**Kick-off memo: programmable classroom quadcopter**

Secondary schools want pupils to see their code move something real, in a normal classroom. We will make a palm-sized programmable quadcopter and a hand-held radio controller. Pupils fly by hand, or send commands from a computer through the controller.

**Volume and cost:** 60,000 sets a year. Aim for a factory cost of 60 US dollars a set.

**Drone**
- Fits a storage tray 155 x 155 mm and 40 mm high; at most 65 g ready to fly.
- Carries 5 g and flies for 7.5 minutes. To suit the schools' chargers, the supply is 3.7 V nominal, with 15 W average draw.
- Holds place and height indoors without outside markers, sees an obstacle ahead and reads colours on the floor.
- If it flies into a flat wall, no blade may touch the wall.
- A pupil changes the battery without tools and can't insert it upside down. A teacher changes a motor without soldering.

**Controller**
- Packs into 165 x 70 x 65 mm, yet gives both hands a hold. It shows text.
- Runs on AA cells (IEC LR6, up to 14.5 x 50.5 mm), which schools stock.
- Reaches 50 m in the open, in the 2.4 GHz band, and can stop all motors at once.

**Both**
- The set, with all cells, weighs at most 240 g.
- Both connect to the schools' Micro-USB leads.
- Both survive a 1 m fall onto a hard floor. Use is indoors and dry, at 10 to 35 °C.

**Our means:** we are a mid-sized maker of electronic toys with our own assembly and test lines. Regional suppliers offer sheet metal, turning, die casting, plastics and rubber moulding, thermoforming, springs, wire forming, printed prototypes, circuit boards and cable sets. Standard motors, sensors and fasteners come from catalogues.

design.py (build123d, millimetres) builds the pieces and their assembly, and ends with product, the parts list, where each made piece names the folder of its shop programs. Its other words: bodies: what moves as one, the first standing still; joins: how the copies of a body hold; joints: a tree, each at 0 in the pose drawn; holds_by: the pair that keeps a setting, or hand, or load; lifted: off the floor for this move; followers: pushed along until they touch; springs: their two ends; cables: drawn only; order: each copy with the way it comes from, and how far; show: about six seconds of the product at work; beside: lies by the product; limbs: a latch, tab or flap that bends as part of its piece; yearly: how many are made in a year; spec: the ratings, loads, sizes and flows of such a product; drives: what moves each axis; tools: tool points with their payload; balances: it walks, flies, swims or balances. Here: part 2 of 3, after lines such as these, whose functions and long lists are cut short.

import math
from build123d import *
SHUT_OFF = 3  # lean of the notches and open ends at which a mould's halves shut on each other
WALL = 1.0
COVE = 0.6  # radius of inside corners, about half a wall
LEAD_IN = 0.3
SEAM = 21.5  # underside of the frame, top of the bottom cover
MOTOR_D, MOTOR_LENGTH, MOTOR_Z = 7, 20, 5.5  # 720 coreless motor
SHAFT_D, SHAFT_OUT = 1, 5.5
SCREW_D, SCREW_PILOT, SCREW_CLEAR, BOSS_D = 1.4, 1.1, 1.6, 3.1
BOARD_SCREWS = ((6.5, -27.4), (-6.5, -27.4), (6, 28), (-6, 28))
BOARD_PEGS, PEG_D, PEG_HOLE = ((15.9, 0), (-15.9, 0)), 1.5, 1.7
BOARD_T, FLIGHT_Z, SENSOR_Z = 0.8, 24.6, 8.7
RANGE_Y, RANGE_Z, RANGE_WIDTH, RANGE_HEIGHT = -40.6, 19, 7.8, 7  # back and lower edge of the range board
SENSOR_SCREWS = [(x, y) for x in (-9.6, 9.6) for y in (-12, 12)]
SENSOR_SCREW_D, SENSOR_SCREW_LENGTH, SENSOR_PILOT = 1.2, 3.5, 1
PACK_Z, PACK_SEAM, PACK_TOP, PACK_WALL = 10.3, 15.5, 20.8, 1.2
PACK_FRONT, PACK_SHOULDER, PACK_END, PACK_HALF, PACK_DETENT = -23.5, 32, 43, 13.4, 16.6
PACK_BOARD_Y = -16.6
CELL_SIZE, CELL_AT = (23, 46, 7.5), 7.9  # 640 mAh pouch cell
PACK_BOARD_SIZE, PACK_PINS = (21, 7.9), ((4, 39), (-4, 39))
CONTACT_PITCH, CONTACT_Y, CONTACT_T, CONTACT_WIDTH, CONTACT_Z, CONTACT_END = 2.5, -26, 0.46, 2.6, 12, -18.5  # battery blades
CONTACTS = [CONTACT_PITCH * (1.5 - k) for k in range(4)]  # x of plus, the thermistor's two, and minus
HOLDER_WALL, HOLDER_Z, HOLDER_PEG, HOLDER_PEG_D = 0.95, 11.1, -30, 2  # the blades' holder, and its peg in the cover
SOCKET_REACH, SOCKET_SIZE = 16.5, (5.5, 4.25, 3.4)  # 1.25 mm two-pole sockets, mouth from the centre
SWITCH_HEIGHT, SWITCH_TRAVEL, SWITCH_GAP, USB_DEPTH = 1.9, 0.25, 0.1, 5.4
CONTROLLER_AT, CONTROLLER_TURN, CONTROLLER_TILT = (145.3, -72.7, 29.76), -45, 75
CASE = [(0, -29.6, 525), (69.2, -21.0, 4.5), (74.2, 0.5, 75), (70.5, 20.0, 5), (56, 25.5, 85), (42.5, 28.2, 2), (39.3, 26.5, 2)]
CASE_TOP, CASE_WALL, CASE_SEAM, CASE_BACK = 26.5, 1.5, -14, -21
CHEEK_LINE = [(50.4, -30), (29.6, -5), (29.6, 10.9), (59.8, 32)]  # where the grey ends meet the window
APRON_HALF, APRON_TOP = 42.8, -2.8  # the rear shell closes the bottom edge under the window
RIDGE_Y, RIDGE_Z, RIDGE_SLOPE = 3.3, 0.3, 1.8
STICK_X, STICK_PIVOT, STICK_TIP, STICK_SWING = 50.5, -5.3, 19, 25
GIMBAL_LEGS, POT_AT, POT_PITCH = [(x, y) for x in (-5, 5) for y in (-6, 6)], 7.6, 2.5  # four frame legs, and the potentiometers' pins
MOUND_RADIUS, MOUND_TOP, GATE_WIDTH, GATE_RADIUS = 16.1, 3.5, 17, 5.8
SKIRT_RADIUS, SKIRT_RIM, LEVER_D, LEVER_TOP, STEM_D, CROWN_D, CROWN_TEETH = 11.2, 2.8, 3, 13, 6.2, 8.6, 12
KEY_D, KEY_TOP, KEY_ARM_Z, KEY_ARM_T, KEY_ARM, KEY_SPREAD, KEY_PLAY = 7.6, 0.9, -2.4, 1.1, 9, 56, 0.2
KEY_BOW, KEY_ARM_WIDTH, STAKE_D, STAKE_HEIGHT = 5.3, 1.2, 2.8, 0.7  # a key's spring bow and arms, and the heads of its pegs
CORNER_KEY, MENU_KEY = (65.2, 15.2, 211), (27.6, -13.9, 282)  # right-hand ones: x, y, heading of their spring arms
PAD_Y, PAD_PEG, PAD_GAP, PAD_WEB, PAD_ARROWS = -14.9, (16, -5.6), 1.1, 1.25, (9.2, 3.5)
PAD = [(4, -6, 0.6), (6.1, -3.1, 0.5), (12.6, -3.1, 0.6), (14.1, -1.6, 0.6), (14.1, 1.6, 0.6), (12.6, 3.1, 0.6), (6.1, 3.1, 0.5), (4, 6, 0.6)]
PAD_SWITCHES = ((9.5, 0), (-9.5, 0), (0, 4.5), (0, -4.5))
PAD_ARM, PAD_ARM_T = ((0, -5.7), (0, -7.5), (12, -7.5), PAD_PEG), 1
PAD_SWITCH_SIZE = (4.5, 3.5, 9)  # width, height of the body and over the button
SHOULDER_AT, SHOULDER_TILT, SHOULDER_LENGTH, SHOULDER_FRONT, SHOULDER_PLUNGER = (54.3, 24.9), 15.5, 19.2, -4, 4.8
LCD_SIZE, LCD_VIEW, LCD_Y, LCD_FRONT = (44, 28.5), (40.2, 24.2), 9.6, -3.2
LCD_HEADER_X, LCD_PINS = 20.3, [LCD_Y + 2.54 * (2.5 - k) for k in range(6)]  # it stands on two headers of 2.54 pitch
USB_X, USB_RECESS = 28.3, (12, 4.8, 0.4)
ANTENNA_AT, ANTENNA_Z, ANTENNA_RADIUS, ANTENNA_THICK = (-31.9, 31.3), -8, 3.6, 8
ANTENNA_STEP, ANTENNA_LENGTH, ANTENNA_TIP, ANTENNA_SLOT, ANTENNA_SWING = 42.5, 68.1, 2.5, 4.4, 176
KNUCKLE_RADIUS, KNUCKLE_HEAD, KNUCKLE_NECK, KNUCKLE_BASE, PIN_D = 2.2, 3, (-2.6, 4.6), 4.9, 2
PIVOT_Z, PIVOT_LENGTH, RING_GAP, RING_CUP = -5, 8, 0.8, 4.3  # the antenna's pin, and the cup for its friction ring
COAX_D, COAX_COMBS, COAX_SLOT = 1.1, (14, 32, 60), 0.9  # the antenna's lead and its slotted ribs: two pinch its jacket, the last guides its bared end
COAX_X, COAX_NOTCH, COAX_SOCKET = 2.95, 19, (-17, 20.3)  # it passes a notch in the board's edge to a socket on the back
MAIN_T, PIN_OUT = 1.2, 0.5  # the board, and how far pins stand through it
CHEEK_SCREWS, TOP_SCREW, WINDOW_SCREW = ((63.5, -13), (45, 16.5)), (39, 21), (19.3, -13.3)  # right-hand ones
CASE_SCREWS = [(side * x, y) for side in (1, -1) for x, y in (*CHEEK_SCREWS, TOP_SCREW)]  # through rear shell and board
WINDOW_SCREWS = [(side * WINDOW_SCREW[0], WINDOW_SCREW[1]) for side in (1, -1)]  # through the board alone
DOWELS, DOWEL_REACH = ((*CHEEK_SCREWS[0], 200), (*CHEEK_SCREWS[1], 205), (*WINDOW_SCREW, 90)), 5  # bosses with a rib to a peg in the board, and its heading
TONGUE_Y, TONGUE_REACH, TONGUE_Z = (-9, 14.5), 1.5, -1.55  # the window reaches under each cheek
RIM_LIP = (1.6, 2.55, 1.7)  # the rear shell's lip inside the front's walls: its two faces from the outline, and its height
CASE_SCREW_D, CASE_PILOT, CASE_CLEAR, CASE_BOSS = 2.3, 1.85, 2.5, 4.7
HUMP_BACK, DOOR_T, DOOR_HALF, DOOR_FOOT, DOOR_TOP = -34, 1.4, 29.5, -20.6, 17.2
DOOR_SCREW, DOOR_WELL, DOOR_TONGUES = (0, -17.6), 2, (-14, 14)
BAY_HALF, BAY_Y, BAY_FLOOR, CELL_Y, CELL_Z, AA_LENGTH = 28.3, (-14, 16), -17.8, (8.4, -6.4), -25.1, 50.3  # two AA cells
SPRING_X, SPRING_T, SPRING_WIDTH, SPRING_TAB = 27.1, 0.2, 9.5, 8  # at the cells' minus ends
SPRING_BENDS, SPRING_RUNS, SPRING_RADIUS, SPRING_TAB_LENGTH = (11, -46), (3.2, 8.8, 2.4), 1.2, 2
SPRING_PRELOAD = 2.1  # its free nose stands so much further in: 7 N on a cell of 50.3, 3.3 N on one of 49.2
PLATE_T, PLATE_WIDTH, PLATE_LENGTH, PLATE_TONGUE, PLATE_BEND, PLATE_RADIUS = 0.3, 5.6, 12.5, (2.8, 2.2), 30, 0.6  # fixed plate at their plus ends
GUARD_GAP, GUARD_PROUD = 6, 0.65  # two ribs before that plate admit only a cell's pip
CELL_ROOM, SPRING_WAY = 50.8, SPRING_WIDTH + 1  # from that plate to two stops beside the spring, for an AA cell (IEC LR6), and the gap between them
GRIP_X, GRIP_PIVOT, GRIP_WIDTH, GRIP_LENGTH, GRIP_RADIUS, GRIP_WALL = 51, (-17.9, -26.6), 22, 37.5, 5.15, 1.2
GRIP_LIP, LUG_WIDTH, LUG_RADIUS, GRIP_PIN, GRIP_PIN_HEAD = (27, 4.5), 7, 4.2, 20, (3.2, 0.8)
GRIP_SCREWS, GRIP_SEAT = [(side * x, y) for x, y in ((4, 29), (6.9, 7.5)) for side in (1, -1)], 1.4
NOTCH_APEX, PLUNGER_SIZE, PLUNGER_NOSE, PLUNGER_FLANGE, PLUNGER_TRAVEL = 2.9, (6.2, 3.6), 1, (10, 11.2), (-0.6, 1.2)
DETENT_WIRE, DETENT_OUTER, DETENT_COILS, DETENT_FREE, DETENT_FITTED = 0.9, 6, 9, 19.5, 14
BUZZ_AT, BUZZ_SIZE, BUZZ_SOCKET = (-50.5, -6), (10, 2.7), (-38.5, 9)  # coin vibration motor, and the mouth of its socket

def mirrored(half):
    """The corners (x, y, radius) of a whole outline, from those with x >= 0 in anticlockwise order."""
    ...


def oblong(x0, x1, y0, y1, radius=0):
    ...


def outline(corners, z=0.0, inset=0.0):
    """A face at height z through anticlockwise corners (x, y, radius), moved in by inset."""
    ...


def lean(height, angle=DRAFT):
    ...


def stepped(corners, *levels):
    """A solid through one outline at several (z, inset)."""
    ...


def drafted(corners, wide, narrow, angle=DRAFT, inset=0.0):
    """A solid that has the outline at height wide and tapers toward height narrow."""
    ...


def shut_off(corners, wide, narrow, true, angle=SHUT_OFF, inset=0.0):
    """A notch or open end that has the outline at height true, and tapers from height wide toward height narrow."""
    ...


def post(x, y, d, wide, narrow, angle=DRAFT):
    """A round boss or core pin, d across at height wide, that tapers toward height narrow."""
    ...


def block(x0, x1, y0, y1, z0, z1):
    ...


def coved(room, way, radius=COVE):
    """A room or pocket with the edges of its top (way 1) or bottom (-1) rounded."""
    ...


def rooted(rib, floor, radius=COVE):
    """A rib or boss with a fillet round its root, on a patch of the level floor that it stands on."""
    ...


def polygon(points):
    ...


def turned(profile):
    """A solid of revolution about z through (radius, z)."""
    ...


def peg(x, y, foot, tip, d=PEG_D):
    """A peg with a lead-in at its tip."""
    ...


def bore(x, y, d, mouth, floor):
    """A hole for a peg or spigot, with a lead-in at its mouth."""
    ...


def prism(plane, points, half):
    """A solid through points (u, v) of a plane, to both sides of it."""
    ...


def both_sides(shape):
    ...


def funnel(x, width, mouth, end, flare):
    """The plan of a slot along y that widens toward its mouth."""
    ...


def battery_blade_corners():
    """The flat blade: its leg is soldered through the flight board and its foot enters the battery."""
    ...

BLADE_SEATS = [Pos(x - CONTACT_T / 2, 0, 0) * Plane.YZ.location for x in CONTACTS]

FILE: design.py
def make_blade_holder():
    """Moulded round the four blades. They are soldered in the flight board at its top, and its peg stands in the cover."""
    half, depth, widest = CONTACTS[0] + CONTACT_T / 2 + HOLDER_WALL, CONTACT_WIDTH / 2 + HOLDER_WALL, CONTACT_Z + CONTACT_WIDTH / 2
    plan = oblong(-half, half, CONTACT_Y - depth, CONTACT_Y + depth, 0.5)
    with BuildPart() as holder:
        add(stepped(plan, (HOLDER_Z, lean(widest - HOLDER_Z)), (widest, 0), (FLIGHT_Z, lean(FLIGHT_Z - widest))))
        front, back = HOLDER_PEG - HOLDER_PEG_D / 2 - 0.1, CONTACT_Y - depth + 0.5
        rib = prism(Plane.YZ, [(front, HOLDER_Z), (back, HOLDER_Z), (back, widest + 5), (front, widest + 0.6)], 2)
        add(rib & stepped(oblong(-1.1, 1.1, front - 1, back + 1), (HOLDER_Z, 0.03), (widest, 0), (widest + 5, 0.07)))
        add(peg(0, HOLDER_PEG, HOLDER_Z, HOLDER_Z - 1.9, HOLDER_PEG_D))
        add([seat * Solid.extrude(outline(battery_blade_corners()), (0, 0, CONTACT_T)) for seat in BLADE_SEATS], mode=Mode.SUBTRACT)
    return holder.part


# ---- The drone's boards: underside on z = 0 ----
def bare_board(corners, thickness, holes=(), slots=()):
    with BuildPart() as board:
        extrude(outline(corners), thickness)
        for x, y, d in holes:
            add(post(x, y, d, 0, thickness, 0), mode=Mode.SUBTRACT)
        for x, y, length, width in slots:
            with BuildSketch():
                with Locations((x, y)):
                    SlotOverall(length, width, rotation=90)
            extrude(amount=thickness, mode=Mode.SUBTRACT)
    return board.part


FLIGHT_BOARD = mirrored([(3.5, -35.2, 0.8), (3.5, -29.9, 0.8), (8.3, -29.9, 0.8), (8.3, -23.6, 2), (17.2, -13.2, 1), (17.4, -10.2, 0.6), (14.2, -10.2, 1), (14.2, -5.8, 1),
                         (18.2, -5.8, 0.6), (18.2, 5.8, 0.6), (14.2, 5.8, 1), (14.2, 10.2, 1), (17.4, 10.2, 0.6), (17.2, 13.6, 1), (7.8, 25.2, 2), (7.8, 30.2, 0.8)])
FLIGHT_HOLES = [(x, y, SCREW_CLEAR) for x, y in BOARD_SCREWS] + [(x, y, PEG_HOLE) for x, y in BOARD_PEGS]
FLIGHT_SLOTS = [(x, CONTACT_Y, CONTACT_WIDTH - 0.6, 0.6) for x in CONTACTS]
SENSOR_BOARD = mirrored([(4.6, -26.8, 0.8), (4.6, -23, 0.6), (8.2, -23, 1), (11.1, -19.8, 1), (11.1, 24.2, 1), (7.4, 28.4, 1)])
SENSOR_HOLES = [(x, y, SENSOR_SCREW_D + 0.2) for x, y in SENSOR_SCREWS]
RANGE_BOARD = oblong(-RANGE_WIDTH / 2, RANGE_WIDTH / 2, RANGE_Z - SEAM, RANGE_Z + RANGE_HEIGHT - SEAM, 0.5)
PACK_BOARD = oblong(-PACK_BOARD_SIZE[0] / 2, PACK_BOARD_SIZE[0] / 2, -PACK_BOARD_SIZE[1] / 2, PACK_BOARD_SIZE[1] / 2, 0.5)


def make_flight_board():
    return bare_board(FLIGHT_BOARD, BOARD_T, FLIGHT_HOLES, FLIGHT_SLOTS)


def make_sensor_board():
    return bare_board(SENSOR_BOARD, BOARD_T, SENSOR_HOLES)


def make_range_board():
    return bare_board(RANGE_BOARD, BOARD_T)


def make_battery_board():
    return bare_board(PACK_BOARD, BOARD_T)


# ---- Controller: front ----
CASE_END = mirrored([*CASE[:5], (CASE[5][0], CASE[5][1], 0)])  # the case's outline without the dip at its top
WINDOW_HALF = [(0, CHEEK_LINE[0][1], 0), *((x, y, 0) for x, y in CHEEK_LINE), (0, CHEEK_LINE[-1][1], 0)]  # from the middle to the right-hand cheek line
SHOULDER_MIDDLE = (CASE_SEAM + SHOULDER_FRONT) / 2
MAIN_Z = CASE_SEAM - MAIN_T
PAD_ARM_Z = KEY_ARM_Z - PAD_WEB + PAD_ARM_T  # the pad's arms lie 0.6 to 1.1 under the window, and have room to rock
SHOULDER_PLACES = [Pos(side * SHOULDER_AT[0], SHOULDER_AT[1]) * Rot(0, 0, -side * SHOULDER_TILT) for side in (1, -1)]


def key_place(key, side):
    x, y, heading = key
    return Pos(side * x, y) * Rot(0, 0, heading if side > 0 else 180 - heading)


def key_pegs(place):
    return [(place * Rot(0, 0, way * KEY_SPREAD) * Pos(KEY_ARM, 0)).position for way in (1, -1)]


def pegs(places, grip, staked, seat=KEY_ARM_Z):
    """Pegs under the face for spring arms of that thickness: with their heat-staked heads, or as moulded, with a stud of the same volume."""
    under = seat - grip
    tip = under if staked else under - STAKE_HEIGHT * (STAKE_D / PEG_D) ** 2 - 0.1
    solids = [post(p.X, p.Y, 3, -1, seat) for p in places]
    if staked:
        return solids + [post(p.X, p.Y, d, top, bottom, 0) for p in places for d, top, bottom in ((PEG_D, seat, tip), (STAKE_D, tip, tip - STAKE_HEIGHT))]
    return solids + [peg(p.X, p.Y, seat, tip) for p in places]


def screw_boss(x, y):
    """A boss that hangs from the face down to the board, with its pilot hole."""
    return post(x, y, CASE_BOSS + 0.25, -1, CASE_SEAM, 0.55) - post(x, y, CASE_PILOT + 0.05, CASE_SEAM, -CASE_WALL - 0.6, 0.55)


def boss_rib(length, end):
    """Runs along x from a screw boss at the origin."""
    return drafted(oblong(CASE_BOSS / 2 - 0.5, length, -0.65, 0.65), -1, end)


def dowel():
    """A rib that stiffens a screw boss, and at its end a post whose peg locates the board."""
    return boss_rib(DOWEL_REACH, CASE_SEAM).fuse(post(DOWEL_REACH, 0, 2.7, -1, CASE_SEAM), peg(DOWEL_REACH, 0, CASE_SEAM, MAIN_Z + 0.1))


def cheek_tongue(top, bottom):
    """The band along the right-hand cheek line that carries the window's tongue."""
    band = drafted(WINDOW_HALF, top, bottom, inset=-TONGUE_REACH) - drafted(WINDOW_HALF, bottom, top, inset=1.3)
    return band & drafted(oblong(20, 50, *TONGUE_Y), top, bottom)


def usb_recess():
    """A shallow round-ended hollow about the socket, for the plug's body."""
    width, height, depth = USB_RECESS
    half = [(width / 2, CASE_SEAM - 2.4, 2.3), (width / 2, CASE_SEAM, 0), (width / 2 - lean(height, SHUT_OFF), CASE_SEAM + height, 2.3)]
    face = Pos(USB_X, 0) * (Plane.XZ.offset(-CASE_TOP - 1) * outline(mirrored(half)))
    return Solid.extrude(face, (0, -2, 0)) & stepped(oblong(0, 50, CASE_TOP - depth, 40), (CASE_SEAM - 3, 0.05), (CASE_SEAM, 0), (CASE_SEAM + height + 1, 0.07))


def beyond_cheek_line(side, inward):
    """All that lies outside (or inside) the cheek line. The joint leans outward toward the rear shell, so that a cheek comes down on the window's end."""
    if inward:
        cutter = shut_off(WINDOW_HALF, CASE_SEAM - 1, 1, 0, SHUT_OFF + 1, -0.04)
    else:
        cutter = shut_off([(90, CHEEK_LINE[0][1], 0), (90, CHEEK_LINE[-1][1], 0), *WINDOW_HALF[-2:0:-1]], 1, CASE_SEAM - 1, 0, inset=-0.03)
    return cutter if side > 0 else cutter.mirror(Plane.YZ)


def shoulder_notch(side):
    half = SHOULDER_LENGTH / 2 + KEY_PLAY
    return SHOULDER_PLACES[side < 0] * shut_off(oblong(-half, half, -3, 3), CASE_SEAM - 1, SHOULDER_FRONT + KEY_PLAY, SHOULDER_MIDDLE)


def apron_room(play=0.0):
    return drafted(oblong(-APRON_HALF - play, APRON_HALF + play, -32, -19), CASE_SEAM - 1, APRON_TOP + play / 2, SHUT_OFF)


def knuckle_notch(play):
    x, top = ANTENNA_AT[0], ANTENNA_Z + ANTENNA_SLOT / 2
    return shut_off(oblong(x + KNUCKLE_NECK[0], x + KNUCKLE_NECK[1], CASE_TOP - 2.5, CASE_TOP + 2), CASE_SEAM - 1, top, top, inset=-play)


def window_notches():
    """Open toward the rear shell: shoulder keys, antenna knuckle, Micro-USB socket and apron."""
    usb = shut_off(oblong(USB_X - 4, USB_X + 4, CASE_TOP - 2.5, CASE_TOP + 2), CASE_SEAM - 1, CASE_SEAM + 2.9, CASE_SEAM + 2)
    return [shoulder_notch(1), shoulder_notch(-1), knuckle_notch(0.07), usb, apron_room(0.1)]


def roof(drop=0.0):
    """All that lies under the window's two gently sloping faces."""
    z, fall = RIDGE_Z - drop, lean(40, RIDGE_SLOPE)
    points = [(RIDGE_Y - 40, z - fall), (RIDGE_Y - 40, -40), (RIDGE_Y + 40, -40), (RIDGE_Y + 40, z - fall), (RIDGE_Y, z)]
    return Solid.extrude(polygon([(-80, y, z) for y, z in points]), (160, 0, 0))


def window_room(wall):
    corners = [(x, y, max(r, 2.6)) for x, y, r in mirrored(CASE)]
    room = (stepped(corners, (CASE_SEAM - 1, wall), (0, wall + lean(CASE_SEAM - 1))) & roof(wall)).solid()
    eaves = [edge for face in room.faces().sort_by(SortBy.AREA)[-3:] for edge in face.edges() if CASE_SEAM < edge.center().Z < RIDGE_Z - wall - 0.001]
    return room.fillet(wall / 2, eaves)


def window_shell(staked):
    keys = [key_place(MENU_KEY, side) for side in (1, -1)]
    with BuildPart() as window:
        add(stepped(mirrored(CASE), (CASE_SEAM, 0), (-1.5, lean(CASE_SEAM + 1.5)), (1, 2.6)))
        add(roof(), mode=Mode.INTERSECT)
        add(window_room(CASE_WALL), mode=Mode.SUBTRACT)
        add([beyond_cheek_line(1, False), beyond_cheek_line(-1, False), *window_notches(), usb_recess()], mode=Mode.SUBTRACT)
        over = beyond_cheek_line(1, False) & block(0, 90, -40, 40, TONGUE_Z, 2)
        add(both_sides(cheek_tongue(-1, TONGUE_Z - 1.2) - over))
        add([screw_boss(side * x, y) for side in (1, -1) for x, y in (WINDOW_SCREW, TOP_SCREW)])
        add([key_place(DOWELS[2], side) * dowel() for side in (1, -1)])
        add(both_sides(drafted(oblong(LCD_SIZE[0] / 2 + 0.15, LCD_SIZE[0] / 2 + 1.3, 18, CASE_TOP - 1), -1.2, LCD_FRONT - 2.5)))  # ribs beside the display
        add(pegs([*key_pegs(keys[0]), *key_pegs(keys[1])], KEY_ARM_T, staked))
        add(pegs([Vector(side * PAD_PEG[0], PAD_Y + side * PAD_PEG[1]) for side in (1, -1)], PAD_ARM_T, staked, PAD_ARM_Z))
        add([post(place.position.X, place.position.Y, KEY_D + 2 * KEY_PLAY, KEY_ARM_Z, 1, 0) for place in keys], mode=Mode.SUBTRACT)
        add(Pos(0, PAD_Y) * stepped(mirrored(PAD), (KEY_ARM_Z, -KEY_PLAY), (-0.75, -KEY_PLAY), (0.25, -2.2)), mode=Mode.SUBTRACT)  # dished opening for the pad
    return window.part


def make_window():
    return window_shell(staked=True)


def mound(drop=0.0):
    """The raised ring round a stick, standing in a shallow groove."""
    points = [(MOUND_RADIUS - 0.9, -0.5), (MOUND_RADIUS - 1.9, 0.7), (MOUND_RADIUS - 3.4, 1.7), (10.6, MOUND_TOP - 0.5), (8, MOUND_TOP)]
    slope = Edge.make_spline([(r - drop * 0.4, 0, z - drop) for r, z in points])
    rest = Wire.make_polygon([slope @ 1, (0, 0, MOUND_TOP - drop), (0, 0, -1.2 - drop), (points[0][0] - drop * 0.4, 0, -1.2 - drop), slope @ 0], close=False)
    return Solid.revolve(Face(Wire([slope, *rest.edges()])), 360, Axis.Z)


def cheek_room(wall):
    return stepped(CASE_END, (CASE_SEAM - 1, wall), (-wall - 0.8, wall + lean(CASE_SEAM + 1)), (-wall, wall + 0.9))


def skirt_room():
    return Pos(0, 0, STICK_PIVOT) * Solid.make_sphere(SKIRT_RADIUS + 0.35)


def cheek(side, staked=True):
    stick, key = Pos(side * STICK_X, 0), key_place(CORNER_KEY, side)
    with BuildPart() as part:
        add(drafted(CASE_END, CASE_SEAM, 0))
        fillet([edge for edge in part.edges().group_by(Axis.Z)[-1] if edge.center().Y < CASE[5][1] - 0.4], 2.4)
        add(cheek_room(CASE_WALL), mode=Mode.SUBTRACT)
        add([beyond_cheek_line(side, True), block(side * 10, -side * 80, -40, 40, -20, 5), shoulder_notch(side)], mode=Mode.SUBTRACT)
        add(stick * turned([(0, -0.5), (MOUND_RADIUS - 0.7, -0.5), (MOUND_RADIUS + 0.14, 0.1), (0, 0.1)]), mode=Mode.SUBTRACT)  # groove
        add(stick * turned([(0, -1), (0, -CASE_WALL - 0.4), (MOUND_RADIUS - 0.5, -CASE_WALL - 0.4), (MOUND_RADIUS + 1.1, -1)]))
        add(stick * mound())
        add(stick * mound(CASE_WALL), mode=Mode.SUBTRACT)
        add(stick * skirt_room(), mode=Mode.SUBTRACT)
        add(stick * stepped(oblong(-GATE_WIDTH / 2, GATE_WIDTH / 2, -GATE_WIDTH / 2, GATE_WIDTH / 2, GATE_RADIUS), (0, 0), (MOUND_TOP - 0.6, 0), (MOUND_TOP + 0.4, -1)), mode=Mode.SUBTRACT)
        add([screw_boss(side * x, y) for x, y in CHEEK_SCREWS])
        outer, upper = (key_place(row, side) for row in DOWELS[:2])
        add([outer * dowel(), upper * dowel()])
        ties = [outer * Rot(0, 0, turn) * boss_rib(10, CASE_SEAM + RIM_LIP[2] + 0.5) for turn in (180, side * 80)]
        add([tie & cheek_room(CASE_WALL / 2) for tie in ties])  # to the two walls
        add(upper * Rot(0, 0, 180) * boss_rib(5, CASE_SEAM + RIM_LIP[2] + 0.5))
        add(pegs(key_pegs(key), KEY_ARM_T, staked))
        add(post(key.position.X, key.position.Y, KEY_D + 2 * KEY_PLAY, KEY_ARM_Z, 1, 0), mode=Mode.SUBTRACT)
    return part.part


def make_right_cheek():
    return cheek(1)


def make_left_cheek():
    return cheek(-1)


# ---- Controller: keys and sticks ----
STEM_END = CASE_SEAM + SWITCH_HEIGHT + SWITCH_GAP


def spring_arm(path, thickness, top=KEY_ARM_Z):
    """A flat arm along a path from a key to the ring that is staked on a peg."""
    with BuildSketch(Plane.XY.offset(top)) as arm:
        for start, end in zip(path, path[1:]):
            SlotCenterPoint(((start[0] + end[0]) / 2, (start[1] + end[1]) / 2), end, KEY_ARM_WIDTH)
        with Locations(path[-1]):
            Circle(PEG_HOLE / 2 + 1)
            Circle(PEG_HOLE / 2, mode=Mode.SUBTRACT)
    return Solid.extrude(arm.sketch.face(), (0, 0, -thickness))


def make_round_key():
    foot = KEY_ARM_Z - KEY_ARM_T
    with BuildPart() as key:
        add(post(0, 0, KEY_D, foot, KEY_TOP))
        fillet(key.edges().sort_by(Axis.Z)[-1], 0.4)
        with BuildSketch(Plane.XY.offset(foot)):  # spring bow, on one short neck
            with BuildLine(mode=Mode.PRIVATE) as bow:
                CenterArc((0, 0), KEY_BOW, -KEY_SPREAD, 2 * KEY_SPREAD)
            SlotArc(bow.edge(), KEY_ARM_WIDTH)
            Rectangle(KEY_BOW, 1.4, align=(Align.MIN, Align.CENTER))
        extrude(amount=KEY_ARM_T)
        add([Rot(0, 0, way * KEY_SPREAD) * spring_arm(((KEY_BOW, 0), (KEY_ARM, 0)), KEY_ARM_T) for way in (1, -1)])
        add(post(0, 0, KEY_D - 2.1, foot, KEY_TOP - 1.2), mode=Mode.SUBTRACT)
        add(post(0, 0, 2.2, KEY_TOP - 1, STEM_END))  # stem
    return key.part


def pad_gaps(width, bottom):
    """The cross between the pad's four fields."""
    crossing = math.degrees(math.atan2(PAD[6][1], PAD[6][0]))
    return [Rot(0, 0, angle) * drafted(oblong(-9, 9, -width / 2, width / 2), KEY_TOP, bottom) for angle in (crossing, -crossing)]


def pad_pockets():
    foot = KEY_ARM_Z - PAD_WEB
    ribs = [drafted(oblong(x - 1, x + 1, -8, 8), KEY_TOP, foot - 1) for x, y in PAD_SWITCHES if y >= 0]
    return drafted(mirrored(PAD), foot, KEY_TOP - 1.5, inset=1.2).cut(*pad_gaps(PAD_GAP + 2.6, foot - 1), *ribs).solids()


def make_direction_pad():
    """Four fields on one web, hung on two spring arms. Each field has a short stem over a tall switch, and rocks on the two switches beside it."""
    foot = KEY_ARM_Z - PAD_WEB
    with BuildPart() as pad:
        add(drafted(mirrored(PAD), foot, KEY_TOP - 0.2))
        add([Rot(0, 0, turn) * spring_arm(PAD_ARM, PAD_ARM_T, PAD_ARM_Z) for turn in (0, 180)])
        add(pad_gaps(PAD_GAP, KEY_ARM_Z), mode=Mode.SUBTRACT)
        add(pad_pockets(), mode=Mode.SUBTRACT)
        add([post(x, y, 1.9, foot, CASE_SEAM + PAD_SWITCH_SIZE[2] + SWITCH_GAP) for x, y in PAD_SWITCHES])  # stems
        with BuildSketch(Plane.XY.offset(KEY_TOP - 0.2)):  # arrows
            for reach, first in zip(PAD_ARROWS, (0, 90)):
                with PolarLocations(reach, 2, first):
                    RegularPolygon(1.7, 3)
        extrude(amount=-0.15, mode=Mode.SUBTRACT)
    return pad.part


def shoulder_pocket():
    half = SHOULDER_LENGTH / 2 - 1.2
    return drafted(mirrored([(half, -1.9, 0), (half, -0.2, 0), (0, 0.8, 60)]), CASE_SEAM, SHOULDER_FRONT - 1.2)


def make_shoulder_key():
    """Its ends lean as its notch does."""
    def cap(z, inset):
        half = SHOULDER_LENGTH / 2 + (SHOULDER_MIDDLE - z) * lean(1, SHUT_OFF)
        corners = mirrored([(1, -SHOULDER_PLUNGER, 0.4), (1, -3.1, 0), (half + 1.2, -3.1, 0.3), (half + 1.2, -2, 0.3), (half, -2, 0), (half, 0.9, 0.6), (0, 2.0, 70)])
        return outline(corners, z, inset).outer_wire()
    with BuildPart() as key:
        add(Solid.make_loft([cap(CASE_SEAM + 0.05, 0), cap(SHOULDER_FRONT - 0.3, 0.08), cap(SHOULDER_FRONT, 0.25)], ruled=True))
        add(shoulder_pocket(), mode=Mode.SUBTRACT)
    return key.part


def make_stick_skirt():
    """About the gimbal's pivot."""
    with BuildPart() as skirt:
        with BuildSketch(Plane.XZ):
            Circle(SKIRT_RADIUS)
            Circle(SKIRT_RADIUS - WALL, mode=Mode.SUBTRACT)
            Polygon((0, 7.5), (2.6, 7.5), (2.7, SKIRT_RADIUS - 0.9), (0, SKIRT_RADIUS - 0.9), align=None)  # hub
            Polygon((LEVER_D / 2, SKIRT_RIM), (12, SKIRT_RIM), (12, 10.7), (LEVER_D / 2, 10.7), align=None, mode=Mode.INTERSECT)
        revolve(axis=Axis.Z)
    return skirt.part

def make_stick_tip():
    """About the gimbal's pivot."""
    foot, top, r = 10.7, STICK_TIP - STICK_PIVOT, CROWN_D / 2
    with BuildPart() as tip:
        with BuildSketch(Plane.XZ):
            with BuildLine():
                Polyline((0, top - 0.2), (0, LEVER_TOP - STICK_PIVOT + 2), (LEVER_D / 2 - 0.3, LEVER_TOP - STICK_PIVOT + 2), (LEVER_D / 2, LEVER_TOP - STICK_PIVOT),
                         (LEVER_D / 2, foot + 0.3), (LEVER_D / 2 + 0.3, foot), (STEM_D / 2, foot), (STEM_D / 2 + 0.2, foot + 6), (r, top - 1.6), (r - 0.15, top), (r - 1.1, top), (r - 1.6, top - 1.2))
                TangentArc((0, top - 0.2), (r - 1.6, top - 1.2), tangent=(1, 0))
            make_face()
        revolve(axis=Axis.Z)
        gap = drafted(oblong(r - 1.5, r + 1, -0.5, 0.5), top + 0.1, top - 1.3, 8)
        add([Rot(0, 0, 360 * k / CROWN_TEETH) * gap for k in range(CROWN_TEETH)], mode=Mode.SUBTRACT)
    return tip.part


# ---- Controller: antenna, about its pivot ----
def antenna_channel():
    """The slot for the knuckle and the wire, open toward the case, less the combs that hold the wire."""
    half, floor = ANTENNA_SLOT / 2, KNUCKLE_RADIUS + 0.2
    combs = [drafted(oblong(x - 0.6, x + 0.6, *sorted((side * COAX_SLOT / 2, side * 3))), floor + 0.1, floor - 1.8) for x in COAX_COMBS for side in (1, -1)]
    mouth = stepped(oblong(-5, ANTENNA_RADIUS, -half, half), (-5, -0.8), (-2.3, 0))  # leads the friction ring in
    return Rot(-90, 0, 0) * drafted(oblong(-5, ANTENNA_LENGTH, -half - 0.05, half + 0.05), -5, floor).cut(*combs).fuse(mouth)


def make_antenna():
    r, tip, half = ANTENNA_RADIUS, ANTENNA_TIP, ANTENNA_THICK / 2
    with BuildPart() as blade:
        extrude(outline([(-r, -r, r - 0.01), (ANTENNA_STEP - 0.8, -r, 1), (ANTENNA_STEP + 1.6, r - 2 * tip, 1), (ANTENNA_LENGTH + tip, r - 2 * tip, tip - 0.6),
                         (ANTENNA_LENGTH + tip, r, tip - 0.01), (-r, r, r - 0.01)]), half, both=True)
        with BuildSketch(Plane.YZ.offset(-r)):  # drafted flanks with a bevelled back
            side = [(-r, half - 0.08), (0.6, half), (r - 0.5, half - 0.05), (r, half - 0.55)]
            Polygon(*((y, -z) for y, z in side), *side[::-1], align=None)
        extrude(amount=ANTENNA_LENGTH + tip + r, mode=Mode.INTERSECT)
        add(antenna_channel(), mode=Mode.SUBTRACT)
        add(block(-5, KNUCKLE_HEAD + 0.2, 0, 5, -ANTENNA_SLOT / 2 + 0.05, ANTENNA_SLOT / 2 - 0.05), mode=Mode.SUBTRACT)  # a knock swings it on, until it lies on the case
        add(post(0, 0, 5, 0.5 - half, PIVOT_Z))
        add(bore(0, 0, PIN_D, PIVOT_Z, PIVOT_Z + PIVOT_LENGTH), mode=Mode.SUBTRACT)
    return blade.part


def wire_way():
    wall = CASE_TOP - ANTENNA_AT[1]
    return drafted(oblong(COAX_X - 0.65, COAX_X + 0.65, wall - 4, wall + 2), -KNUCKLE_BASE - 0.5, 0.7)


def make_antenna_knuckle():
    wall, r, half = CASE_TOP - ANTENNA_AT[1], KNUCKLE_RADIUS, ANTENNA_SLOT / 2 - 0.04
    left, right = KNUCKLE_NECK
    with BuildPart() as knuckle:
        with BuildSketch():
            Circle(KNUCKLE_HEAD)
            Polygon((-r, 0), (-r, wall), (left, wall), (left, wall - 2), (right, wall - 2), (right, wall), (r, wall), (r, 0), align=None)
            Circle(PIN_D / 2 + 0.1, mode=Mode.SUBTRACT)
        extrude(amount=half, both=True)
        base = turned([(0, -0.05), (KNUCKLE_BASE, 0.05), (KNUCKLE_BASE, 0.65), (KNUCKLE_BASE - 0.9, 0.98), (0, 1.08)])
        add(Pos(0.6, wall) * Rot(-90, 0, 0) * base)  # round base on the wall
        with BuildSketch(Plane.XZ.offset(CASE_WALL + 0.2 - wall)):  # flange inside it
            with Locations(((left + right) / 2, 0)):
                SlotOverall(right - left + 4.4, 6)
        extrude(amount=1)
        add(post(0, 0, RING_CUP, -half, RING_GAP - ANTENNA_SLOT / 2, 0), mode=Mode.SUBTRACT)  # cup of the friction ring
        add(wire_way(), mode=Mode.SUBTRACT)
    return knuckle.part


# ---- Controller: rear ----
def rear_body(wall=0.0):
    """The rear shell's rim and the hump over the cells; with wall, their room."""
    rounding = [(CASE_SEAM + wall, -0.25 * wall), (CASE_BACK + 2.2 + wall / 2, 1.15), (CASE_BACK + 1 + wall * 0.7, 1.65), (CASE_BACK + 0.3 + wall * 0.9, 2.3 - wall / 3), (CASE_BACK + wall, 3.2 - wall * 0.7)]
    rim = stepped(mirrored(CASE), *((z, wall + inset) for z, inset in rounding))

    def level(z, bottom, half, top, more=0.0):
        return outline(mirrored([(0, bottom - 1.8, 450), (half, bottom + 0.3, 4), (half, top, 4)]), z, wall + more).outer_wire()
    foot = lean(CASE_BACK + 0.5 - HUMP_BACK, 90 - CONTROLLER_TILT)  # the face on which the controller leans
    hump = Solid.make_loft([level(CASE_SEAM + wall, -24.45, 35.7, CASE_TOP - 0.1), level(CASE_BACK + 0.5, -24.3, 35.5, CASE_TOP - 0.4),
                            level(HUMP_BACK + 1 + wall * 0.6, -24.57 + foot, 35, 22.6), level(HUMP_BACK + wall, -24.3 + foot, 35, 22.4, 0.8 - wall * 0.3)], ruled=True)
    if not wall:  # fillets where its two sides leave the back
        hump = hump.fuse(block(-38, 38, -19.5, 21.5, CASE_BACK, CASE_BACK + 0.3)).solid()
        hump = hump.fillet(COVE, hump.edges().filter_by_position(Axis.Z, CASE_BACK - 0.1, CASE_BACK + 0.1).filter_by_position(Axis.X, -36, 36))
    return rim.fuse(hump).clean()


def cell_bay(wall=0.0):
    """The bay for two AA cells and the door's recess; with wall, what surrounds them."""
    bay = coved(drafted(oblong(-BAY_HALF, BAY_HALF, *BAY_Y, 1), HUMP_BACK - 1, BAY_FLOOR + wall, inset=-wall), 1, COVE + wall)
    if wall:  # a fillet at the wall's root, short of the door's catches
        bay = bay.fuse(rooted(bay, HUMP_BACK + DOOR_T + wall) & block(-40, 40, -30, BAY_Y[1] - 1, HUMP_BACK, BAY_FLOOR - 2))
    recess = stepped(oblong(-DOOR_HALF, DOOR_HALF, -30, DOOR_TOP, 2), (HUMP_BACK - 1, -wall), (HUMP_BACK + DOOR_T + wall, -wall))
    step = drafted(oblong(-4, 4, -30, DOOR_SCREW[1] + 4), HUMP_BACK - 1, HUMP_BACK + DOOR_T + DOOR_WELL + wall, inset=-wall)
    return bay.fuse(recess, step).clean()


def door_well(wall=0.0):
    """The well in which the door's screw lies flush; with wall, the steel that forms it."""
    return drafted(oblong(-2.5, 2.5, -30, DOOR_SCREW[1] + 2.5, 2), HUMP_BACK - 0.1, HUMP_BACK + DOOR_WELL + wall, inset=-wall)


def door_catches():
    """For each of the door's tongues: a dip in the bay's wall, and the room under the skin beyond it."""
    skin = HUMP_BACK + DOOR_T
    dips = [block(x - 4, x + 4, BAY_Y[1] - 1, DOOR_TOP + 0.05, HUMP_BACK - 1, skin + 1.4) for x in DOOR_TONGUES]
    rooms = [block(x - 4, x + 4, DOOR_TOP, DOOR_TOP + 2.5, skin, skin + 1.5) for x in DOOR_TONGUES]
    return dips, rooms


def screw_wells():
    return [post(x, y, 5.1, CASE_BACK - 1, MAIN_Z - CASE_WALL) for x, y in CASE_SCREWS]


LUG_ROOT = CASE_SEAM - 0.6


def lug_width(x, width=LUG_WIDTH):
    """The drafted slab from which a lug is cut."""
    y, z = GRIP_PIVOT
    return drafted(oblong(x - LUG_WIDTH / 2, x - LUG_WIDTH / 2 + width, y - 5, y + 5), LUG_ROOT, z - 5, inset=-0.05)


def lug(x):
    (y, z), root = GRIP_PIVOT, LUG_ROOT
    foot = LUG_RADIUS + lean(root - z)
    profile = outline([(y - LUG_RADIUS, z - LUG_RADIUS, LUG_RADIUS - 0.01), (y + LUG_RADIUS, z - LUG_RADIUS, LUG_RADIUS - 0.01), (y + foot, root, 0), (y - foot, root, 0)])
    rounded = Solid.extrude(Plane.YZ.offset(x - LUG_WIDTH) * profile, (2 * LUG_WIDTH, 0, 0))
    return rounded & lug_width(x)


def lug_pocket(x):
    return drafted(oblong(x - 2.1, x + 2.1, GRIP_PIVOT[0] - 2.4, GRIP_PIVOT[0] + 2.6), CASE_SEAM - 1, GRIP_PIVOT[1] + 2.5)


def lug_cuts(side):
    """The pin's bore and the two notches of a lug; z points outward, the way that their side core draws."""
    place, half = Pos(side * GRIP_X, *GRIP_PIVOT) * Rot(0, side * 90, 0), LUG_WIDTH / 2 + 0.5
    notch = drafted([(0, NOTCH_APEX, 0), (2.5, NOTCH_APEX + 2.5, 0), (-2.5, NOTCH_APEX + 2.5, 0)], half, -half, 0.55, -lean(2 * half, 0.55))
    mouth = turned([(0, half - 0.9), (PIN_D / 2, half - 0.9), (PIN_D / 2 + 0.9, half), (0, half)])
    return [place * cut for cut in (post(0, 0, PIN_D, half, -half, 0).fuse(mouth), notch, Rot(0, 0, 180) * notch)]


def cross_bore(d, reach):
    return Rot(0, 90, 0) * post(0, 0, d, -reach, reach, 0)


def apron():
    inside = stepped(mirrored(CASE), (CASE_SEAM, CASE_WALL), (APRON_TOP, CASE_WALL - lean(APRON_TOP - CASE_SEAM)))
    return (drafted(mirrored(CASE), CASE_SEAM, APRON_TOP) - inside) & apron_room()


def rim_lip():
    """It stands inside the cheeks and the window's upper wall, locates them and takes a knock on them."""
    outer, inner, height = RIM_LIP
    low, top = CASE_BACK - 5, CASE_SEAM + height
    root = rear_body(CASE_WALL - 0.4) & block(-80, 80, -40, 40, low, CASE_SEAM)
    lip = stepped(mirrored(CASE), (CASE_SEAM, outer), (top - 0.5, outer + 0.02), (top, outer + LEAD_IN))
    ring = root.fuse(lip) - drafted(mirrored(CASE), top, low, inset=inner)
    return [ring & drafted(span, low, top) for span in (oblong(46, 80, -30, 17), oblong(-80, -46, -30, 17), oblong(-24, 21, 20, 30))]


CELL_PLACES = [Pos(0, y) * Rot(0, 0, turn) for y, turn in zip(CELL_Y, (0, 180))]  # x points to the cell's plus end
PLATE_X = AA_LENGTH / 2


def plate_guards():
    """Two ribs beside the plus plate: they stand proud of it, and their ledges back it."""
    face, back, gap, end = PLATE_X - GUARD_PROUD, PLATE_X + PLATE_T + 0.03, GUARD_GAP / 2, BAY_HALF + 0.5
    ledge, top = PLATE_TONGUE[0] / 2 + 0.2, MAIN_Z - PLATE_LENGTH - 2.5
    rib = drafted([(face, gap, 0), (back, gap, 0), (back, ledge, 0), (end, ledge, 0), (end, gap + 1.2, 0), (face, gap + 1.2, 0)], BAY_FLOOR, top, 0.5)
    rib &= prism(Plane.XZ, [(face, BAY_FLOOR), (face, top + 2.5), (face + 1.5, top), (end, top), (end, BAY_FLOOR)], BAY_HALF)
    return [rib, rib.mirror(Plane.XZ)]


def spring_stops():
    """Two ribs beside the minus spring, each with a lead-in: in a fall the cell's rim lands on them, and the spring isn't crushed."""
    face, gap, end, top = PLATE_X - CELL_ROOM, SPRING_WAY / 2, -BAY_HALF - 0.5, CELL_Z - 4
    rib = drafted(oblong(end, face, gap, gap + 1.3), BAY_FLOOR, top, 0.5)
    rib &= prism(Plane.XZ, [(face, BAY_FLOOR), (face, top + 2.5), (face - 1.5, top), (end, top), (end, BAY_FLOOR)], BAY_HALF)
    return [rib, rib.mirror(Plane.XZ)]


def contact_ways():
    """Openings in the bay's floor for one cell's spring and plate, each with a lead-in."""
    half, back, ledge = SPRING_WAY / 2, PLATE_X + PLATE_T + 0.03, PLATE_TONGUE[0] / 2 + 0.2
    plate = [(PLATE_X - 1.3, -GUARD_GAP / 2), (back, -GUARD_GAP / 2), (back, -ledge), (back + 1.9, -ledge), (back + 1.9, ledge), (back, ledge), (back, GUARD_GAP / 2), (PLATE_X - 1.3, GUARD_GAP / 2)]
    plans = oblong(-SPRING_X - 0.85, SPRING_PRELOAD + 0.5 - PLATE_X, -half, half), [(x, y, 0) for x, y in plate]
    return [stepped(plan, (low, 0), (BAY_FLOOR + 0.7, 0), (BAY_FLOOR + 1.3, -0.5)) for plan, low in zip(plans, (BAY_FLOOR - COVE, BAY_FLOOR))]


def polarity_marks():
    return [block(x - a, x + a, -b, b, BAY_FLOOR, BAY_FLOOR + 0.2) for x, a, b in ((17, 3, 0.6), (17, 0.6, 3), (-17, 3, 0.6))]


def head_room(wall=0.0):
    """Dimples in the bay's floor for the heads of the window's screws; with wall, what surrounds them."""
    return [post(x, y, 5 + 2 * wall, MAIN_Z, MAIN_Z - 2.2 - wall) for x, y in WINDOW_SCREWS]


def make_rear_shell():
    floor, (dips, rooms) = CASE_BACK + CASE_WALL, door_catches()
    inside = [cell_bay(1.2), post(*DOOR_SCREW, CASE_BOSS, HUMP_BACK, HUMP_BACK + DOOR_WELL + 9.8)]
    inside += [post(x, y, 7.6, CASE_BACK, MAIN_Z) for x, y in CASE_SCREWS]
    (x0, y0), (x1, y1) = TOP_SCREW, CHEEK_SCREWS[1]
    web = [(x0 - 2.9, y0 - 1, 0), (x1 - 1.8, y1 - 2.4, 0), (x1 + 1.8, y1 + 2.4, 0), (x0 + 2.9, y0 + 1.5, 0), (x0 + 2.9, CASE_TOP + 1, 0), (x0 - 2.9, CASE_TOP + 1, 0)]
    inside += both_sides(drafted(web, CASE_BACK, MAIN_Z - 0.3))  # joins the two upper posts to each other and to the wall
    inside.append(drafted(oblong(-1.5, 1.5, BAY_Y[0] - 2.2, BAY_Y[0] - 0.5), HUMP_BACK, HUMP_BACK + DOOR_WELL + 9))  # ties that boss to the bay
    inside += [post(0, y, 2.4, BAY_FLOOR, MAIN_Z, 0) for y in (-11, 13)]  # rests for the board
    inside.append(post(*BUZZ_AT, BUZZ_SIZE[0] + 2.4, CASE_BACK, floor + 2, 0) - post(*BUZZ_AT, BUZZ_SIZE[0] + 0.3, floor, floor + 2, 0)
                  - block(BUZZ_AT[0], BUZZ_AT[0] + 8, BUZZ_AT[1] - 1.5, BUZZ_AT[1] + 1.5, floor, floor + 2))
    with BuildPart() as shell:
        add(rear_body())
        add([lug(GRIP_X), lug(-GRIP_X)])
        add(rear_body(CASE_WALL).cut(*inside), mode=Mode.SUBTRACT)
        add([apron(), *rim_lip()])
        add([cell_bay().cut(*head_room(1)), *dips, *rooms, *screw_wells(), *head_room(), usb_recess()], mode=Mode.SUBTRACT)
        add(block(USB_X - 6.4, TOP_SCREW[0] + 5, CASE_TOP - 2.5, CASE_TOP - CASE_WALL + 0.05, MAIN_Z, CASE_SEAM), mode=Mode.SUBTRACT)  # for the board's edge under the socket
        add([post(x, y, CASE_CLEAR, MAIN_Z - 2, MAIN_Z, 0) for x, y in CASE_SCREWS], mode=Mode.SUBTRACT)
        add(post(*DOOR_SCREW, CASE_PILOT, HUMP_BACK, HUMP_BACK + DOOR_WELL + 8.7, 0), mode=Mode.SUBTRACT)
        add([place * rib for place in CELL_PLACES for rib in (*plate_guards(), *spring_stops())])
        add([place * cut for place in CELL_PLACES for cut in (*contact_ways(), *polarity_marks())], mode=Mode.SUBTRACT)
        add(knuckle_notch(-0.1) & drafted(oblong(-50, 0, CASE_TOP - CASE_WALL + 0.05, CASE_TOP - 0.1), CASE_SEAM, ANTENNA_Z - ANTENNA_SLOT / 2))  # holds the knuckle
        for side in (1, -1):
            add([*lug_cuts(side), lug_pocket(side * GRIP_X)], mode=Mode.SUBTRACT)
    return shell.part


def make_cell_door():
    skin, half = HUMP_BACK + DOOR_T, DOOR_HALF - 0.15
    with BuildPart() as door:
        add(stepped(oblong(-half, half, DOOR_FOOT, DOOR_TOP - 0.15, 2), (skin, 0), (HUMP_BACK + 0.3, 0), (HUMP_BACK, 0.3)))
        add(drafted(oblong(-3.75, 3.75, DOOR_FOOT, DOOR_SCREW[1] + 3.75, 0.5), skin, skin + DOOR_WELL))
        add(door_well(), mode=Mode.SUBTRACT)
        for x in DOOR_TONGUES:
            with BuildSketch(Plane.YZ.offset(x)):
                Polygon((DOOR_TOP - 2.4, skin), (DOOR_TOP - 0.15, skin), (DOOR_TOP - 0.15, skin + 0.05), (DOOR_TOP + 1.3, skin + 0.05), (DOOR_TOP + 1.8, skin + 0.45),
                        (DOOR_TOP + 1.8, skin + 1.15), (DOOR_TOP - 2, skin + 1.15), align=None)
            extrude(amount=3.7, both=True)
        add(post(*DOOR_SCREW, CASE_CLEAR, HUMP_BACK, skin + DOOR_WELL, 0), mode=Mode.SUBTRACT)
        add([drafted(oblong(-8, 8, y - 0.6, y + 0.6, 0.5), HUMP_BACK, HUMP_BACK - 0.4, 25) for y in (6, 8.5, 11)])  # thumb ribs
    return door.part


def strip_path(runs, bends, radius, thickness):
    """Points (x, z) and headings along one face of a bent contact strip, from the tip of its solder tab."""
    point, heading, rows = Vector(0, SPRING_TAB_LENGTH), -90.0, []
    for run, bend in zip(runs, (*bends, 0)):
        start, point = point, point + Vector(run, 0).rotate(Axis.Z, heading)
        rows.append((start, point, heading))
        if bend:
            centre = point + Vector(radius + thickness * (bend > 0), 0).rotate(Axis.Z, heading - math.copysign(90, bend))
            point, heading = centre + (point - centre).rotate(Axis.Z, -bend), heading - bend
    return rows


def strip_profile(runs, bends, radius, thickness):
    """It stands on the back of the board, z = 0, with the cell on its -x side."""
    rows = strip_path(runs, bends, radius, thickness)
    with BuildSketch(Plane.XZ) as profile:
        with BuildLine():
            for shift in (0, thickness):
                moved = [[p + Vector(shift, 0).rotate(Axis.Z, heading - 90) for p in (start, end)] for start, end, heading in rows]
                for k, (start, end) in enumerate(moved):
                    Line(start, end)
                    if k < len(moved) - 1:
                        TangentArc(end, moved[k + 1][0], tangent=end - start)
            Line(rows[0][0], moved[0][0])
            Line(rows[-1][1], moved[-1][1])
        make_face()
    return profile.sketch


def make_cell_spring():
    with BuildPart() as spring:
        extrude(strip_profile(SPRING_RUNS, SPRING_BENDS, SPRING_RADIUS, SPRING_T), SPRING_WIDTH / 2, both=True)
        add([block(-1, 1, side * SPRING_TAB / 2, side * SPRING_WIDTH, 0, 3) for side in (1, -1)], mode=Mode.SUBTRACT)
    return spring.part


PLATE_RUNS, PLATE_TAB = (SPRING_TAB_LENGTH + PLATE_LENGTH + 0.6, PLATE_TONGUE[1]), PLATE_WIDTH - 1.6


def make_cell_plate():
    """A narrow tongue at its end leads the cell's pip in."""
    with BuildPart() as plate:
        extrude(strip_profile(PLATE_RUNS, (-PLATE_BEND,), PLATE_RADIUS, PLATE_T), PLATE_WIDTH / 2, both=True)
        for width, z0, z1 in ((PLATE_TAB, 0, 3), (PLATE_TONGUE[0], -PLATE_LENGTH, -PLATE_LENGTH - 5)):
            add([block(-1, 3, side * width / 2, side * PLATE_WIDTH, z0, z1) for side in (1, -1)], mode=Mode.SUBTRACT)
    return plate.part


# ---- Controller: grips, about their pivots, folded ----
def grip_half(way, wall=0.0):
    """The half toward the case (way 1) or away from it (-1); with wall, its room."""
    half, r = GRIP_WIDTH / 2, GRIP_RADIUS
    plan = oblong(-half, half, LUG_RADIUS + 0.15 if wall else -r - 1, GRIP_LENGTH, 3.5)
    rounding = [(0, 0), (0.3, 0.2), (0.6, 0.8), (0.85, 1.8), (1, 3.2)] if way > 0 else [(0, 0), (0.3, 0.04), (0.6, 0.12), (0.85, 0.45), (1, 1.3)]
    return Solid.make_loft([outline(plan, way * ((r - wall) * f - wall * (f == 0)), wall + inset * (1 - wall / 3)).outer_wire() for f, inset in rounding])


def grip_fork(way):
    half = LUG_WIDTH / 2 + 0.15
    return shut_off(oblong(-half, half, -GRIP_RADIUS - 2, LUG_RADIUS + 0.2), -way * 0.5, way * (GRIP_RADIUS + 0.5), way * LUG_RADIUS)


def grip_bores():
    """The pin's running bore, and at each end a seat for its head."""
    seat = GRIP_PIN / 2
    return [cross_bore(PIN_D + 0.25, GRIP_WIDTH / 2 + 1), *both_sides(Pos(seat + 1, 0) * cross_bore(GRIP_PIN_HEAD[0] + 0.4, 1))]


def grip_pockets(way):
    return both_sides(coved(drafted(oblong(LUG_WIDTH / 2 + 1.8, GRIP_PIN / 2 - 1.4, -2.2, 3.4, COVE + 0.2), -way * 0.5, way * 3.2), way))


def plunger_way(way):
    """This half's share of the room for the plunger, its flange and its spring."""
    (width, thick), (front, back), (out, back_in) = PLUNGER_SIZE, PLUNGER_FLANGE, PLUNGER_TRAVEL
    half, coil = width / 2 + 0.1, DETENT_OUTER / 2 + 0.15
    rooms = [(half, LUG_RADIUS - 1, front, thick / 2 + 0.1), (half + 1.1, front + out, back + back_in, coil), (half + 0.05, back, back + DETENT_FITTED, coil)]
    return [drafted(oblong(-x, x, y0, y1), 0, way * z, 0.5) for x, y0, y1, z in rooms]


def plunger_ribs(way):
    """Ribs that guide the plunger and the spring, and the spring's seat."""
    half, seat, floor = PLUNGER_SIZE[0] / 2, PLUNGER_FLANGE[1] + DETENT_FITTED, way * GRIP_RADIUS
    rail = [(half, 0), (half + 2.4, 0), (half + 2.4, PLUNGER_FLANGE[1] + PLUNGER_TRAVEL[1] + 1.2), (half + 1.3, PLUNGER_FLANGE[1] + PLUNGER_TRAVEL[1] + 1.6), (half + 1.3, seat + 1), (half, seat + 1)]
    plans = oblong(-0.6, 0.6, 0, seat + 1), oblong(-half - 1.3, half + 1.3, seat - 0.1, seat + 1.6)
    return [*both_sides(drafted([(x, y, 0) for x, y in rail], floor, 0)), *(drafted(plan, floor, 0) for plan in plans)]


def grip_piece(way):
    r = GRIP_RADIUS
    with BuildPart() as part:
        add(grip_half(way))
        with BuildSketch(Plane.YZ):  # round about the pivot
            Circle(r)
            Rectangle(GRIP_LENGTH + 1, 2 * r + 2, align=(Align.MIN, Align.CENTER))
        extrude(amount=GRIP_WIDTH, both=True, mode=Mode.INTERSECT)
        bosses = [post(x, y, 5.4 if way < 0 else 3.4, way * r, 0) for x, y in GRIP_SCREWS]
        bosses += both_sides(drafted(oblong(PLUNGER_SIZE[0] / 2, GRIP_WIDTH / 2, 0, GRIP_SCREWS[2][1] + 0.6), way * r, 0))
        add(grip_half(way, GRIP_WALL).cut(*(rooted(rib, way * (r - GRIP_WALL)) for rib in (*bosses, *plunger_ribs(way)))), mode=Mode.SUBTRACT)
        add([grip_fork(way), *grip_pockets(way), *grip_bores(), *plunger_way(way)], mode=Mode.SUBTRACT)
    return part.part


def make_grip_shell():
    with BuildPart() as shell:
        add(grip_piece(1))
        add([post(x, y, SCREW_PILOT, 0, 4.2, 0) for x, y in GRIP_SCREWS], mode=Mode.SUBTRACT)
    return shell.part


def grip_wells():
    return [post(x, y, 3.2, -GRIP_RADIUS - 1, -GRIP_SEAT) for x, y in GRIP_SCREWS]


def make_grip_face():
    half, height = GRIP_LIP[0] / 2, GRIP_LIP[1]
    with BuildPart() as face:
        add(grip_piece(-1))
        with BuildSketch(Plane.XZ):  # lip at the end
            RectangleRounded(2 * half, 2 * (GRIP_RADIUS + height), 4)
        rounded = extrude(amount=-GRIP_LENGTH - 2, mode=Mode.PRIVATE)
        add(drafted(oblong(-half, half, GRIP_LENGTH - 1.1, GRIP_LENGTH + 0.9, 0.6), 0, -GRIP_RADIUS - height) & rounded)
        add(grip_wells(), mode=Mode.SUBTRACT)
        add([post(x, y, SCREW_CLEAR, -2, 0, 0) for x, y in GRIP_SCREWS], mode=Mode.SUBTRACT)
    return face.part


def make_detent_plunger():
    """About the grip's pivot, seated in a notch."""
    (width, thick), (front, back) = PLUNGER_SIZE, PLUNGER_FLANGE
    shoulder = NOTCH_APEX + thick / 2
    with BuildPart() as plunger:
        nose = outline([(NOTCH_APEX, 0, PLUNGER_NOSE), (shoulder, -thick / 2, 0), (front, -thick / 2, 0), (front, thick / 2, 0), (shoulder, thick / 2, 0)])
        extrude(Plane.YZ * nose, width / 2, both=True)
        add(block(-width / 2 - 1, width / 2 + 1, front, back, -DETENT_OUTER / 2, DETENT_OUTER / 2))
        add(Rot(-90, 0, 0) * peg(0, 0, back, back + 2.5, DETENT_OUTER - 2 * DETENT_WIRE - 0.4))  # centres the spring
    return plunger.part


def make_detent_spring():
    with BuildPart() as spring:
        with BuildSketch():
            Circle(DETENT_OUTER / 2)
            Circle(DETENT_OUTER / 2 - DETENT_WIRE, mode=Mode.SUBTRACT)
        extrude(amount=DETENT_FITTED)
    return spring.part


# ---- Controller: board, underside on z = 0 ----
MAIN_END, NOTCH_X = [(64.5, -18.5, 3), (69.3, 2, 30), (67.5, 18, 3), (44, 24.7, 2)], ANTENNA_AT[0] + COAX_X
MAIN_BOARD = [(0, -24.3, 400), *MAIN_END, (USB_X - 6, 24.8, 0.3), (USB_X - 6, 23.4, 1), (NOTCH_X + 1.25, 23.4, 0.5), (NOTCH_X + 1.25, COAX_NOTCH, 1.2),
              (NOTCH_X - 1.25, COAX_NOTCH, 1.2), (NOTCH_X - 1.25, 24.1, 0.5), *((-x, y, r) for x, y, r in reversed(MAIN_END))]
MAIN_HOLES = [(x, y, CASE_CLEAR) for x, y in (*CASE_SCREWS, *WINDOW_SCREWS)]
MAIN_DOWELS = [(*tuple((key_place(row, side) * Pos(DOWEL_REACH, 0)).position)[:2], PEG_HOLE) for row in DOWELS for side in (1, -1)]
POT_PINS = [pin for k in (-1, 0, 1) for pin in ((POT_AT, k * POT_PITCH), (k * POT_PITCH, -POT_AT))]
LEG_HOLE, PIN_HOLE = 1.4, 1
MAIN_PINS = [(side * STICK_X + x, y, d) for side in (1, -1) for pins, d in ((GIMBAL_LEGS, LEG_HOLE), (POT_PINS, PIN_HOLE)) for x, y in pins]
MAIN_PINS += [(side * LCD_HEADER_X, y, PIN_HOLE) for side in (1, -1) for y in LCD_PINS]
# Slots for the contacts: plus and minus of the upper cell, then of the lower one
MAIN_SLOTS = [(side * x, y, tab + 0.5, 0.6) for side, y in zip((1, -1), CELL_Y) for x, tab in ((PLATE_X + PLATE_T / 2, PLATE_TAB), (SPRING_T / 2 - SPRING_X, SPRING_TAB))]


def make_controller_board():
    return bare_board(MAIN_BOARD, MAIN_T, [*MAIN_HOLES, *MAIN_DOWELS, *MAIN_PINS], MAIN_SLOTS)


# ---- Bought parts ----
def make_motor_can():
    """Can, magnet, bushes and end cap of a 7 x 20 coreless motor."""
    r, top, bore = MOTOR_D / 2, MOTOR_LENGTH, SHAFT_D / 2 + 0.02
    with BuildPart() as can:
        with BuildSketch(Plane.XZ):
            with BuildLine():
                FilletPolyline((r, 0), (r, top), (1.3, top), radius=0.25)
                Polyline((1.3, top), (1.3, top + 0.4), (bore, top + 0.4), (bore, 3.2), (2.5, 3.2), (2.5, top - 2), (r - 0.35, top - 2), (r - 0.35, 1.5), (0, 1.5), (0, 0), (r, 0))
            make_face()
        revolve(axis=Axis.Z)
    return can.part


def make_motor_rotor():
    """Shaft, commutator and self-supporting coil."""
    r, tip = SHAFT_D / 2, MOTOR_LENGTH + SHAFT_OUT
    with BuildPart() as rotor:
        with BuildSketch(Plane.XZ):
            Polygon((0, 1.53), (0.9, 1.53), (0.9, 2.4), (3, 2.4), (3, MOTOR_LENGTH - 2.6), (2.65, MOTOR_LENGTH - 2.6), (2.65, 3.1), (r, 3.1), (r, tip - 0.15), (r - 0.15, tip), (0, tip), align=None)
        revolve(axis=Axis.Z)
    return rotor.part


ON_BOARD = (Align.CENTER, Align.CENTER, Align.MIN)


def make_motor_socket():
    """1.25 mm two-pole header, mouth at x = 0."""
    length, width, height = SOCKET_SIZE
    with BuildPart() as socket:
        add(block(-length, 0, -width / 2, width / 2, 0, height))
        add([block(-3, 0, 0.45 - width / 2, width / 2 - 0.45, 0.4, height - 0.5), block(-3, 0, -0.5, 0.5, 1, height)], mode=Mode.SUBTRACT)
    return socket.part


def make_motor_plug():
    _, width, height = SOCKET_SIZE
    with BuildPart() as plug:
        add([block(-3, 0, 0.43 - width / 2, width / 2 - 0.43, 0.38, height - 0.48), block(0, 1, -width / 2, width / 2, 0.38, height - 0.48), block(-2.5, 1, -0.45, 0.45, 1, height - 0.1)])
    return plug.part


def make_usb_socket():
    """Micro-USB B: the mouth, at y = 0, is 6.9 x 1.85."""
    with BuildPart() as socket:
        with BuildSketch(Plane.XZ):
            Polygon((-2.9, 0), (2.9, 0), (3.75, 0.9), (3.75, 2.5), (-3.75, 2.5), (-3.75, 0.9), align=None)
        extrude(amount=USB_DEPTH)
        with BuildSketch(Plane.XZ):
            Polygon((-2.7, 0.3), (2.7, 0.3), (3.45, 1.05), (3.45, 2.15), (-3.45, 2.15), (-3.45, 1.05), align=None)
        extrude(amount=3.5, mode=Mode.SUBTRACT)
        add(block(-2.5, 2.5, -3.5, -0.8, 1.25, 1.85))
    return socket.part


def make_tact_switch():
    with BuildPart() as switch:
        Box(4.2, 2.8, 1.4, align=ON_BOARD)
        with Locations((0, 0, 1.4)):
            Hole(0.83, 0.6)
    return switch.part


def make_tact_button():
    with BuildPart() as button:
        add(post(0, 0, 1.6, 0.8 + SWITCH_TRAVEL, SWITCH_HEIGHT, 0))
    return button.part


def make_pad_switch():
    width, height, _ = PAD_SWITCH_SIZE
    with BuildPart() as switch:
        Box(width, width, height, align=ON_BOARD)
        with Locations((0, 0, height)):
            Hole(1.28, 2)
    return switch.part


def make_pad_button():
    _, height, top = PAD_SWITCH_SIZE
    with BuildPart() as button:
        add(turned([(0, height - 2 + SWITCH_TRAVEL), (1.25, height - 2 + SWITCH_TRAVEL), (1.25, height), (1, top), (0, top)]))
    return button.part


def make_side_switch():
    """Its button ends at y = 0."""
    with BuildPart() as switch:
        add(block(-2.35, 2.35, -4.5, -1, 0, 1.65))
        add(block(-1.33, 1.33, -2 - SWITCH_TRAVEL, -1, 0.27, 1.43), mode=Mode.SUBTRACT)
    return switch.part


def make_side_button():
    with BuildPart() as button:
        add(block(-1.3, 1.3, -2, 0, 0.3, 1.4))
    return button.part


def make_range_sensor():
    with BuildPart() as sensor:
        Box(4.4, 2.4, 1, align=ON_BOARD)
        with Locations((-1.5, 0, 1), (1.5, 0, 1)):
            Hole(0.3, 0.2)
    return sensor.part


def make_flow_sensor():
    with BuildPart() as sensor:
        Box(6, 6, 2.3, align=ON_BOARD)
        Cone(2.5, 2.1, 3.6, align=ON_BOARD)
        with Locations((0, 0, 3.6)):
            Hole(1, 0.4)
    return sensor.part


def make_pouch_cell():
    with BuildPart() as cell:
        Box(*CELL_SIZE)
        fillet(cell.edges().filter_by(Axis.Y), 1.5)
    return cell.part


def make_battery_socket():
    """Four spring clips in a housing; drawn where it sits in the drone."""
    floor, front, half = PACK_Z + PACK_WALL, PACK_FRONT + PACK_WALL + 0.15, CONTACTS[0] + 1.4
    with BuildPart() as socket:
        add(block(-half, half, front, PACK_BOARD_Y - BOARD_T, floor, PACK_SEAM + 0.5))
        for x in CONTACTS:
            extrude(outline(funnel(x, CONTACT_T, front, CONTACT_END + 0.3, 0.5), floor), CONTACT_Z + CONTACT_WIDTH + 0.3 - floor, mode=Mode.SUBTRACT)
    return socket.part
